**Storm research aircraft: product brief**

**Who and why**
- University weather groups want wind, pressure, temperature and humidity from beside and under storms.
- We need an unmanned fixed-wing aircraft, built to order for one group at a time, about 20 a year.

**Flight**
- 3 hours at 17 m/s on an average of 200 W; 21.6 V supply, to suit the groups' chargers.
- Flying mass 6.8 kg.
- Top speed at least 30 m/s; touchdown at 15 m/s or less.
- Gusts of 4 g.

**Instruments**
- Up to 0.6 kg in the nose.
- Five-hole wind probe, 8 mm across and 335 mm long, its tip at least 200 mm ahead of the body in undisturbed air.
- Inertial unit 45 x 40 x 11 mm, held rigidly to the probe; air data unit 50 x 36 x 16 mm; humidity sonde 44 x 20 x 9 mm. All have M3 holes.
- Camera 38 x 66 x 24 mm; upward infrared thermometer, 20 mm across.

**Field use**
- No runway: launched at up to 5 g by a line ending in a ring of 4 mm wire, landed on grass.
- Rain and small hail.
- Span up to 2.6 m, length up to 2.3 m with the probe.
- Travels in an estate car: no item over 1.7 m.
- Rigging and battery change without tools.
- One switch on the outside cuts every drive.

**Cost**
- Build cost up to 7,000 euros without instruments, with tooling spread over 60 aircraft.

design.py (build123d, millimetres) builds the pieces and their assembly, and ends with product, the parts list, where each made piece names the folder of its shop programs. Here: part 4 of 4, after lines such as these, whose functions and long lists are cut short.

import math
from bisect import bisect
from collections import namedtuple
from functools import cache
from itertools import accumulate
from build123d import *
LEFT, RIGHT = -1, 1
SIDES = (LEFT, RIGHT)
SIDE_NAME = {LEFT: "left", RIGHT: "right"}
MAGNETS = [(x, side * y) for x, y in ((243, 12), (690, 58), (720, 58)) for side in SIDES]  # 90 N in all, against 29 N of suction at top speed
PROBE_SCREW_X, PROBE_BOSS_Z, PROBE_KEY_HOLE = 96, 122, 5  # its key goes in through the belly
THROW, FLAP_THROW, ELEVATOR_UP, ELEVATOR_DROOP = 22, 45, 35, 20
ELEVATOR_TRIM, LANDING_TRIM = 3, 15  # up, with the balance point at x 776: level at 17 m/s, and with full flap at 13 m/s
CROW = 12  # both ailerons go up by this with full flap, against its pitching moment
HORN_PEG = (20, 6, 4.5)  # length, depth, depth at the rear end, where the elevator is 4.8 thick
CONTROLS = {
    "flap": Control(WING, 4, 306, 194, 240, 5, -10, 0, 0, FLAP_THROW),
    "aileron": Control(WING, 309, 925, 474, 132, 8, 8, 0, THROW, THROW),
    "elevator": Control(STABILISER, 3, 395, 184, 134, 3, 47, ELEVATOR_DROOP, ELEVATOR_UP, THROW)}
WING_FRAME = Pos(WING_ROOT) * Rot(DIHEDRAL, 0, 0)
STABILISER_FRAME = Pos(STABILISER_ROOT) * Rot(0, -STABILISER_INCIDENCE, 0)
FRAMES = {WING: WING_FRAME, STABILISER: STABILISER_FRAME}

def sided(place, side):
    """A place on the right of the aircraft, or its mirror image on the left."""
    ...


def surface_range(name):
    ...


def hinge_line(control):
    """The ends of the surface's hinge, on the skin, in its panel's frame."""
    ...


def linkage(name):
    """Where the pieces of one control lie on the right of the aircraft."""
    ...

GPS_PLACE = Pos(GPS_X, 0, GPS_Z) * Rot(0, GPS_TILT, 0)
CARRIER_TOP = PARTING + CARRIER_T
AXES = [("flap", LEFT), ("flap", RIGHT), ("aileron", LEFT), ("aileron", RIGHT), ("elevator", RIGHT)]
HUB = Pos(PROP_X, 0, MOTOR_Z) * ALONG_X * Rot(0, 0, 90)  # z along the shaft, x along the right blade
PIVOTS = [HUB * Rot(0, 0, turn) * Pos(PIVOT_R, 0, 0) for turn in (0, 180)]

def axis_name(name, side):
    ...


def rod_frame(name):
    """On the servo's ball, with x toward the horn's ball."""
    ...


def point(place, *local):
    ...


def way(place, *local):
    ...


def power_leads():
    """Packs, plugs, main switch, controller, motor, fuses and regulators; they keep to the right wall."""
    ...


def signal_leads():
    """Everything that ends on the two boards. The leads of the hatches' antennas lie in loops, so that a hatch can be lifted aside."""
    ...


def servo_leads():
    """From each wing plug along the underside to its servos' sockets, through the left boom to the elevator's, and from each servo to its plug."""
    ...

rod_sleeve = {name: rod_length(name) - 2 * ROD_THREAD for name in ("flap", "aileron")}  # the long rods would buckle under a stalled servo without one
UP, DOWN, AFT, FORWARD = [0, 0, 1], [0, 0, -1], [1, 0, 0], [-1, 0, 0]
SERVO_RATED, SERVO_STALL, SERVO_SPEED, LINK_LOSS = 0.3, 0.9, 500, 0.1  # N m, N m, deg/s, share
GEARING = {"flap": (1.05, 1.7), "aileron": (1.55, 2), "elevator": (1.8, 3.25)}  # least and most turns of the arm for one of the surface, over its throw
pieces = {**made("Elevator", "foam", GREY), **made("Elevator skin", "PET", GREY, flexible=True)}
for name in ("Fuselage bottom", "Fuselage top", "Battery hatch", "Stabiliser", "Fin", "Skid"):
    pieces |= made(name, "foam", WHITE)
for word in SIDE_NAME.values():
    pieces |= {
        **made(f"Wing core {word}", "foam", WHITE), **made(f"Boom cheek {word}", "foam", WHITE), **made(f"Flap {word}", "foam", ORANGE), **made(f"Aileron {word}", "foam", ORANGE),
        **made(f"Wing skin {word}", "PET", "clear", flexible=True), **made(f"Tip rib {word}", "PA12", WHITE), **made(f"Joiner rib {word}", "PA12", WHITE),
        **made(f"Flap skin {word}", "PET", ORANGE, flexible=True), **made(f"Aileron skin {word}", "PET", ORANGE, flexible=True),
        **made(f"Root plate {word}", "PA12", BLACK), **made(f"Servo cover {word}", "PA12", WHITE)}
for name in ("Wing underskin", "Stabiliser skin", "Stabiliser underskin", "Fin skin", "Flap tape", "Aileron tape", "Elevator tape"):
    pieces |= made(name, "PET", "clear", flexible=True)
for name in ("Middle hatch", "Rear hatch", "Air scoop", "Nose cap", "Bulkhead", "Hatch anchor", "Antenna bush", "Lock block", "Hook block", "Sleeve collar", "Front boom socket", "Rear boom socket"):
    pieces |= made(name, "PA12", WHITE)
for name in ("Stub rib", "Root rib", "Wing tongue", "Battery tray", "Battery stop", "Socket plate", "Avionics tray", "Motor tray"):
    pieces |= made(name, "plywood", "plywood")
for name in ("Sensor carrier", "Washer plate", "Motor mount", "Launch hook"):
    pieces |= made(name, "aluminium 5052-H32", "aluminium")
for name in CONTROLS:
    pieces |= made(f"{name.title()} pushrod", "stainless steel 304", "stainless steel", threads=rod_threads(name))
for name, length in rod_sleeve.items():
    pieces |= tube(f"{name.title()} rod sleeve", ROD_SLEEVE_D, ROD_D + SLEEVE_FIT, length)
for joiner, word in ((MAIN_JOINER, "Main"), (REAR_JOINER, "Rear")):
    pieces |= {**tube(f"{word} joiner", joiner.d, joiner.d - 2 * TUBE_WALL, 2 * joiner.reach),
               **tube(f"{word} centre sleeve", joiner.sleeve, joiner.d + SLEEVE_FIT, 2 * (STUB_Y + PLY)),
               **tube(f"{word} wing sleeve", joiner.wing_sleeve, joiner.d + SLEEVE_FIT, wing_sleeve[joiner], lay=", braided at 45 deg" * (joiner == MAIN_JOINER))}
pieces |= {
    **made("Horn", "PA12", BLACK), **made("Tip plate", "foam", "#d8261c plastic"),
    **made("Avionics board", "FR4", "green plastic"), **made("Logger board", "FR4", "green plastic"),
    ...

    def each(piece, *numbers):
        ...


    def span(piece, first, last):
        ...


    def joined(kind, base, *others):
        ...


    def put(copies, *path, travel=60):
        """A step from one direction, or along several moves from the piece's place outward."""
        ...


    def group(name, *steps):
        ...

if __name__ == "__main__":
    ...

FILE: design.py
    def times(length, direction):
        return [round(length * v, 3) for v in direction]

    bodies = {"frame": ["Fuselage bottom-1"],
              "propeller": ["Motor rotor-1", "Collet-1", "Yoke-1", "Spinner nut-1", *each("Blade screw", 1, 2), *each("Lock nut M3", 1, 2)]}
    joints = [{"name": "propeller", "type": "hinge", "on": "frame", "moves": "propeller", "at": point(HUB), "axis": AFT}]
    drives = [{"joint": "propeller", "by": ["Motor stator-1", "Motor rotor-1"], "rated": 0.8, "peak": 1.2, "speed": 60000, "brake": False}]
    loops, stops, control_steps = [], [], {}
    fixed_magnets, hatch_magnets = span("Magnet", 1, len(MAGNETS)), span("Magnet", len(MAGNETS) + 1, 2 * len(MAGNETS))
    joins = [
        *joined("glue", "Fuselage bottom-1", "Fuselage top-1", *span("Stiffener", 1, 4), "Battery tray-1", "Avionics tray-1", "Motor tray-1", "Hook block-1", "Bulkhead-1",
                "Main centre sleeve-1", "Rear centre sleeve-1", *each("Lock block", 1, 2), *each("Stub rib", 1, 2)),
        *joined("glue", "Fuselage top-1", "Main centre sleeve-1", "Rear centre sleeve-1", *each("Lock block", 1, 2), *each("Stub rib", 1, 2), "Bulkhead-1",
                *span("Hatch anchor", 1, 6), *fixed_magnets, "Air scoop-1", "Camera-1", "Thermometer-1", "Arming button-1"),
        *joined("glue", "Battery hatch-1", *hatch_magnets, "Antenna bush-1"), *([fixed, other, "magnet"] for fixed, other in zip(fixed_magnets, hatch_magnets)),
        # all inserts are melted in, and hold by their knurls
        *([f"Insert M4-{k}", host, "press"] for k, host in enumerate(span("Hatch anchor", 1, 6) + each("Lock block", 1, 2) + each("Hook block", 1, 1), 1)),
        *joined("press", "Nose cap-1", *span("Insert M3", 1, 7)), *joined("glue", "Rear hatch-1", "GPS antenna-1"),
        *joined("glue", "Battery tray-1", "Battery stop-1", "Socket plate-1", *each("Battery pad", 1, 2), "Hook block-1"), *joined("press", "Motor tray-1", *span("Tee nut", 1, 4)),
        *joined("glue", "Socket plate-1", *each("Battery socket", 1, 2)), *joined("glue", "Stub rib-1", "Tail socket-1"),
        *([f"Battery strap-{k + 1}", f"Battery pack-{k // 2 + 1}", "tie"] for k in range(4)),  # drawn tight and closed by hook and loop
        *(join for pad in each("Battery pad", 1, 2) for join in joined("glue", pad, *each("Battery pack", 1, 2))),  # the tape's loop half sticks to the packs; both halves are drawn as one
        *([f"{place} plug-{k}", f"{place} socket-{k}", "press"]  # pushed in by hand, and held by their sprung contacts
          for place, count in (("Battery", 2), ("Wing", 2), ("Tail", 1), ("Servo", len(AXES))) for k in range(1, count + 1)),
        *joined("glue", "Avionics board-1", "Autopilot-1"),  # plugged into its header, and lying on damping tape
        *joined("solder", "Avionics board-1", "Radio modem-1"),
        *joined("glue", "Motor tray-1", "Main switch-1", "Motor controller-1", "Receiver-1", *span("Regulator", 1, 3), *span("Fuse", 1, 3)),  # on double-sided tape, from which they can be prised
        ["Collet-1", "Motor rotor-1", "clamp"],  # the spinner nut draws the slit collet into its cone; the two are drawn as one
        *joined("glue", "Stabiliser-1", "Stabiliser skin-1", "Stabiliser underskin-1"),  # all skins are ironed on, and stick by their own coating
        *joined("glue", "Stabiliser skin-1", "Stabiliser underskin-1"), *joined("glue", "Stabiliser-1", *each("Stabiliser spar", 1, 2), "Boom cheek right-1", "Boom cheek left-2")]

    for k, pivot in enumerate(PIVOTS, 1):  # spin opens the blades, the airflow folds them
        bodies[f"blade {k}"] = [f"Blade-{k}"]
        joints.append({"name": f"blade {k}", "type": "hinge", "on": "propeller", "moves": f"blade {k}", "at": point(pivot), "axis": way(pivot, 0, -1, 0), "range": [0, 90], "holds_by": "load"})
        stops += [{"joint": f"blade {k}", "at": angle, "between": [f"Blade-{k}", "Yoke-1"]} for angle in (0, 90)]

    for k, (name, side) in enumerate(AXES, 1):
        control, parts, axis, word, n = CONTROLS[name], linkage(name), axis_name(name, side), SIDE_NAME[side], 1 + (side == RIGHT and name != "elevator")
        core, skin = ("Stabiliser-1", "Stabiliser skin-1") if name == "elevator" else (f"Wing core {word}-1", f"Wing skin {word}-1")
        surface, film = ("Elevator-1", "Elevator skin-1") if name == "elevator" else (f"{name.title()} {word}-1", f"{name.title()} skin {word}-1")
        tape, rod = f"{name.title()} tape-{n}", f"{name.title()} pushrod-{n}"
        cover = f"Servo cover {word}-{1 + list(CONTROLS).index(name)}"
        servo, inner, outer, horn, face, top = (sided(place, side) for place in (parts.servo, parts.inner_ball, parts.outer_ball, parts.horn, parts.surface, parts.cover))
        start, end = (sided(FRAMES[control.panel] * Pos(spot), side).position for spot in hinge_line(control))
        sleeve, (least, most) = [f"{name.title()} rod sleeve-{n}"] * (name in rod_sleeve), GEARING[name]
        along_rod = way(sided(rod_frame(name)[0], side), 1, 0, 0)
        bodies |= {axis: [surface, film, f"Horn-{k}", f"Link ball-{k + 5}", f"Horn screw-{k}", f"Horn nut-{k}"],
                   f"{axis} arm": [f"Servo arm-{k}", f"Link ball-{k}", f"Arm screw-{k}"], f"{axis} rod": [rod, *sleeve, *each("Link socket", k, k + 5), *each("Rod nut", k, k + 5)]}
        joints += [
            {"name": axis, "type": "hinge", "on": "frame", "moves": axis, "at": point(Pos(start)), "axis": way(Location(), *(end - start).normalized() * side),
             "range": surface_range(name), "flexes": tape},
            {"name": f"{axis} arm", "type": "hinge", "on": "frame", "moves": f"{axis} arm", "at": point(servo), "axis": way(servo, 0, 0, side)},
            {"name": f"{axis} rod", "type": "ball", "on": f"{axis} arm", "moves": f"{axis} rod", "at": point(inner), "axis": along_rod}]
        loops.append({"between": [f"{axis} rod", axis], "at": point(outer), "axis": way(outer, 0, 0, 1), "type": "ball"})
        drives.append({"joint": axis, "by": [f"Servo-{k}", f"Servo arm-{k}"], "brake": False, "speed": round(SERVO_SPEED / most),  # each figure at the worst place of the throw
                       "rated": round(SERVO_RATED * least * (1 - LINK_LOSS), 2), "peak": round(SERVO_STALL * least * (1 - LINK_LOSS), 2)})
        joins += [*joined("glue", core, f"Servo-{k}"), *joined("glue", surface, film, f"Horn-{k}"), *joined("glue", rod, *sleeve),
                  *joined("glue", skin, tape, cover), *joined("glue", film, tape, f"Horn-{k}"), *joined("glue", f"Servo-{k}", f"Servo socket-{k}")]  # the hinge tape sticks by itself; cover and socket are taped on, and peel off
        control_steps[name, side] = [
            group(f"covered {axis}", put(surface), {"put": [film], "in_place": "wound"}), put(f"@covered {axis}", AFT), put(tape, way(top, 0, 0, 1)),
            group(f"{axis} linkage", put(rod), *(put(copy, along_rod, travel=250) for copy in sleeve), put(f"Rod nut-{k}", times(-1, along_rod), travel=12), put(f"Rod nut-{k + 5}", along_rod, travel=12),
                  put([f"Link socket-{k}", f"Link ball-{k}"], times(-1, along_rod), travel=12), put(each("Link socket", k + 5) + each("Link ball", k + 5), along_rod, travel=12),
                  put([f"Servo-{k}", f"Servo arm-{k}"], way(inner, 0, 0, -1), travel=20), put(f"Arm screw-{k}", way(inner, 0, 0, 1), travel=15),
                  put(f"Horn-{k}", way(outer, 0, 0, -1), travel=20), put(f"Horn screw-{k}", way(outer, 0, 0, 1), travel=20), put(f"Horn nut-{k}", way(outer, 0, 0, -1), travel=10)),
            put(f"@{axis} linkage", way(face, 0, 0, HORN_PEG[1] + 1), times(70, UP)),
            group(f"{axis} plug", put(f"Servo socket-{k}"), put(f"Servo plug-{k}", way(sided(FRAMES[control.panel], side), 1, 0, 0), travel=20)),
            put(f"@{axis} plug", UP), put(cover, way(top, 0, 0, 1))]

    wing_steps, boom_steps = {}, {}
    for n, (side, word) in enumerate(SIDE_NAME.items(), 1):
        frame, core, pair = sided(WING_FRAME, side), f"Wing core {word}-1", (2 * n - 1, 2 * n)
        above, below, outboard = way(frame, 0, 0, 1), way(frame, 0, 0, -1), way(frame, 0, side, 0)
        sleeves, inserts, cheeks = [f"Main wing sleeve-{n}", f"Rear wing sleeve-{n}"], each("Insert M3", 6 + 2 * n, 7 + 2 * n), [f"Boom cheek left-{n}", f"Boom cheek right-{n}"]
        tubes, sockets = [f"Upper boom tube-{n}", f"Lower boom tube-{n}"], [f"Front boom socket-{n}", f"Rear boom socket-{n}"]
        rib, collar, spars = f"Joiner rib {word}-1", f"Sleeve collar-{n}", each("Wing spar", *pair)
        joins += [
            *joined("glue", core, *spars, *sleeves, f"Wing tongue-{n}", f"Root rib-{n}", rib, f"Tip rib {word}-1", f"Wing skin {word}-1", f"Wing underskin-{n}"),
            *joined("glue", rib, sleeves[0], *spars), *joined("glue", collar, sleeves[0]), *joined("glue", f"Wing skin {word}-1", f"Wing underskin-{n}"),
            *joined("glue", f"Root rib-{n}", f"Wing plug-{n}", f"Wing tongue-{n}", *sleeves, collar), *joined("glue", f"Stub rib-{n}", f"Wing socket-{n}"), *joined("press", f"Tip rib {word}-1", *inserts),
            *joined("glue", *cheeks), *(join for cheek in cheeks for join in joined("glue", cheek, *tubes, *sockets, f"Fin-{n}", f"Skid-{n}")),
            *(join for socket in sockets for join in joined("glue", socket, *tubes)), *joined("glue", f"Fin-{n}", *each("Fin skin", *pair)),
            *joined("glue", f"Root plate {word}-1", f"Boom cheek {word}-{n}", *each("Stabiliser spar", 1, 2))]
        wing_steps[side] = group(
            f"{word} wing", put(core), group(f"{word} sleeve", put(sleeves[0]), put(rib, [0, side, 0]), put(collar, [0, -side, 0])), put(f"@{word} sleeve", below),
            put(spars[0], above), put([spars[1], sleeves[1], f"Wing tongue-{n}"], below),
            put(f"Root rib-{n}", [0, -side, 0], travel=100), put(f"Wing plug-{n}", [0, -side, 0], travel=100), put(f"Tip rib {word}-1", outboard), put(inserts, outboard),
            put(f"Wing underskin-{n}", below), {"put": [f"Wing skin {word}-1"], "in_place": "wound"}, *control_steps["flap", side], *control_steps["aileron", side],
            put(f"Tip plate-{n}", outboard), put(f"Washer plate-{n}", outboard), put(each("Tip screw", *pair), outboard))
        boom_steps[side] = group(
            f"{word} boom", put(cheeks[0]), group(f"{word} boom core", put(tubes[0]), put(sockets, DOWN), put(tubes[1], DOWN)), put(f"@{word} boom core", [0, 1, 0]),
            group(f"{word} fin", put(f"Fin-{n}"), put(f"Fin skin-{pair[0]}", [0, -1, 0]), put(f"Fin skin-{pair[1]}", [0, 1, 0])), put(f"@{word} fin", [0, 1, 0]),
            put(cheeks[1], [0, 1, 0]), put(f"Skid-{n}", DOWN))

    order = [  # sleeves, boom sockets, tongues, anchors and plugs are glued with their joiner, screw or mate in place, so that they line up
        put("Fuselage bottom-1"), put(span("Stiffener", 1, 4), UP),
        group("hook block", put("Hook block-1"), put(each("Insert M4", 9, 10), UP)), put("@hook block", UP, travel=110),
        group("battery tray", put("Battery tray-1"), put(["Battery stop-1", "Socket plate-1", *each("Battery pad", 1, 2), *span("Standoff", 1, 4)], UP), put(span("Board screw", 1, 4), DOWN),
              put(["Logger board-1", *each("Battery socket", 1, 2)], UP), put(span("Board screw", 9, 12), UP), {"put": span("Battery strap", 1, 4), "in_place": "threaded"}),
        group("avionics", put("Avionics tray-1"), put(span("Standoff", 5, 8), UP), put(span("Board screw", 5, 8), DOWN), put("Avionics board-1", UP),
              put(span("Board screw", 13, 16), UP), put(["Autopilot-1", "Radio modem-1"], UP)), put("@avionics", UP), put("@battery tray", UP, travel=110),
        group("drive", put("Motor tray-1"), put(span("Tee nut", 1, 4), DOWN), put(["Main switch-1", "Motor controller-1", "Receiver-1", *span("Regulator", 1, 3), *span("Fuse", 1, 3)], UP)),
        put("@drive", UP),
        put(["Main centre sleeve-1", "Rear centre sleeve-1"], UP),
        *(step for k in (1, 2) for step in (group(f"lock {k}", put(f"Lock block-{k}"), put(f"Insert M4-{6 + k}", DOWN)), put(f"@lock {k}", UP))),
        put("Fuselage top-1", UP, travel=100), put("Arming button-1", [0, -1, 0]), put("Bulkhead-1", UP),
        group("motor", put("Motor mount-1"), put(["Motor stator-1", "Motor rotor-1"], AFT), put(span("Motor screw", 1, 4), FORWARD)), put("@motor", UP, travel=80), put(span("Mount bolt", 1, 4), UP),
        *(put(f"{piece}-{n}", [0, side, 0]) for n, side in enumerate(SIDES, 1) for piece in ("Stub rib", "Wing socket")), put("Tail socket-1", [0, -1, 0]),
        put("Launch hook-1", DOWN), put(each("Hook screw", 1, 2), DOWN),
        *(step for k in range(1, 7) for step in (group(f"anchor {k}", put(f"Hatch anchor-{k}"), put(f"Insert M4-{k}", UP)), put(f"@anchor {k}", UP))),
        put([*fixed_magnets, "Air scoop-1", "Camera-1", "Thermometer-1"], UP),
        group("nose", put("Nose cap-1"), put(span("Insert M3", 1, 7), DOWN), put("Wind probe-1", FORWARD, travel=130), put("Probe screw-1", DOWN),
              group("sensors", put("Sensor carrier-1"), put(["Inertial unit-1", "Air data unit-1", "Sonde-1"], UP), put(span("Carrier screw", 5, 10), DOWN)),
              put("@sensors", DOWN), put(span("Carrier screw", 1, 4), DOWN)), put("@nose", UP, travel=80), put(each("Nose screw", 1, 2), DOWN),
        group("tail", put("Stabiliser-1"), put(each("Stabiliser spar", 1, 2), way(STABILISER_FRAME, 0, 0, -1)), put("Stabiliser underskin-1", DOWN), {"put": ["Stabiliser skin-1"], "in_place": "wound"},
              *control_steps["elevator", RIGHT],
              *(step for side, word in SIDE_NAME.items() for step in (boom_steps[side], put(f"@{word} boom", [0, side, 0]), put(f"Root plate {word}-1", [0, side, 0])))),
        put("@tail", UP, travel=220), put("Main joiner-1", [0, 1, 0], travel=900), put("Rear joiner-1", [0, 1, 0], travel=600), put("Tail plug-1", [0, -1, 0]),
        *(step for side, word in SIDE_NAME.items() for step in (wing_steps[side], put(f"@{word} wing", [0, side, 0], travel=400))), put(each("Wing screw", 1, 2), UP),
        put("Battery pack-2", UP, travel=150), put("Battery pack-1", UP, travel=150), put(each("Battery plug", 1, 2), UP),  # the straps lie open until the packs are in
        group("antenna hatch", put("Rear hatch-1"), put("GPS antenna-1", way(GPS_PLACE, 0, 0, 1)), put("Antenna socket-1", DOWN), put("Antenna nut-1", UP), put("Whip antenna-1", UP)),
        put("@antenna hatch", UP), put("Middle hatch-1", UP), put(span("Hatch screw", 1, 6), UP),
        group("front hatch", put("Battery hatch-1"), put(hatch_magnets, DOWN), group("stalk socket", put("Antenna bush-1"), put("Antenna socket-2", DOWN), put("Antenna nut-2", UP)),
              put("@stalk socket", DOWN), put("Stalk antenna-1", UP)), put("@front hatch", UP),
        group("folding propeller", put("Yoke-1"), *(step for k, pivot in enumerate(PIVOTS, 1) for step in (
            put(f"Blade-{k}", AFT), put(f"Blade screw-{k}", way(pivot, 0, 1, 0)), put(f"Lock nut M3-{k}", way(pivot, 0, -1, 0))))),
        put("Collet-1", AFT), put("@folding propeller", AFT), put("Spinner nut-1", AFT)]

    product = {
        "name": "RAAVEN storm research drone",
        "yearly": 20,
        "pieces": pieces, "bodies": bodies, "joins": joins, "joints": joints, "loops": loops, "stops": stops, "drives": drives,
        "tools": [{"on": "Sensor carrier-1", "at": [PROBE_SCREW_X, 0, CARRIER_TOP], "payload_kg": 0.6}],  # all that the nose may carry; 0.1 kg of it is drawn, and the packs slide aft for the rest
        "balances": True,
        # Rails
        #   21.6 V (25.2 V charged), 70 A peak, 9 A in cruise: two packs of 14 Ah and 40 A each (605 Wh), each by its XT90 and 12 AWG leads to the main switch (100 A, fuse, current sensor)
        #   each of the three regulators hangs on the main switch by a 5 A fuse
        #   7.4 V, 10 A: regulator 1, by two pairs of leads and an 18 A latching plug to the avionics board; five servos take 3 A at their rated torque and 9 A stalled
        #     each servo has its own resettable fuse (2 A) and its own 5 A supply and return contacts; the plugs latch, and no two of them fit the same socket
        #   5 V, 1.5 A, fused at 2 A: regulator 2, to the avionics board for autopilot, modem, receiver and satellite receiver
        #   5 V, 1.2 A, fused at 2 A: regulator 3, to the logger board for the sensors and the camera
        # Drives
        #   propeller motor: 80 A sensorless controller with its limit set to 65 A (1.2 N m; full throttle on charged packs asks 63 A), three phase leads;
        #     throttle and brake from the autopilot by the controller lead
        #   flap and aileron servos: driver and potentiometer in each case; avionics board, wing lead, six-pole plug, lead in the wing's underside, plug under the cover
        #   elevator servo: likewise, by the tail plug and the lead through the left boom
        # Sensors
        #   sonde, inertial unit, air data unit, camera, thermometer: one lead each to the logger, which has a link lead to the avionics board
        #   wind probe: a bundle of six hoses to the air data unit; the static one goes on to the sonde
        #   satellite receiver, radio control receiver, current sensor: one lead each to the avionics board
        #   whip to the modem, stalk to the receiver and satellite antenna to the inertial unit: coaxial leads
        # Stop
        #   the arming button's lead works the main switch, which cuts the motor and all three regulators
        "cables": power_leads() + signal_leads() + servo_leads(),
        "order": order,
        "show": [
            {"move": {"propeller": 720, "elevator": -ELEVATOR_DROOP - ELEVATOR_TRIM}, "seconds": 1, "steady": True},
            {"move": {"propeller": 1800, "left aileron": THROW, "right aileron": -THROW, "elevator": -ELEVATOR_DROOP - ELEVATOR_UP}, "seconds": 1.2, "steady": True},
            {"move": {"propeller": 2880, "left aileron": -THROW, "right aileron": THROW, "elevator": 0}, "seconds": 1.2, "steady": True},
            {"move": {"propeller": 3600, "left aileron": -CROW, "right aileron": -CROW, "left flap": FLAP_THROW, "right flap": FLAP_THROW, "elevator": -ELEVATOR_DROOP - LANDING_TRIM}, "seconds": 1.4},
            {"move": {"blade 1": 90, "blade 2": 90, "elevator": -ELEVATOR_DROOP - LANDING_TRIM - 8}, "seconds": 1.2}],
        "spec": {"size": [2070, 2311, 326], "grams": 6800, "volts": 21.6, "watts": 200, "run_hours": 3,  # with this shop's dense foam, 14 % heavier and about 2.5 hours, with a tenth of the charge kept for landing
                 "loads": [{"on": "Launch hook-1", "newtons": 380, "way": FORWARD},  # 5 g at launch
                           *({"on": f"Wing core {word}-1", "newtons": 112, "way": UP} for word in SIDE_NAME.values()),  # a 4 g gust
                           {"on": "Stabiliser-1", "newtons": 55, "way": DOWN},  # pulling out at top speed
                           {"on": "Spinner nut-1", "newtons": 45, "way": FORWARD}]}}  # static thrust
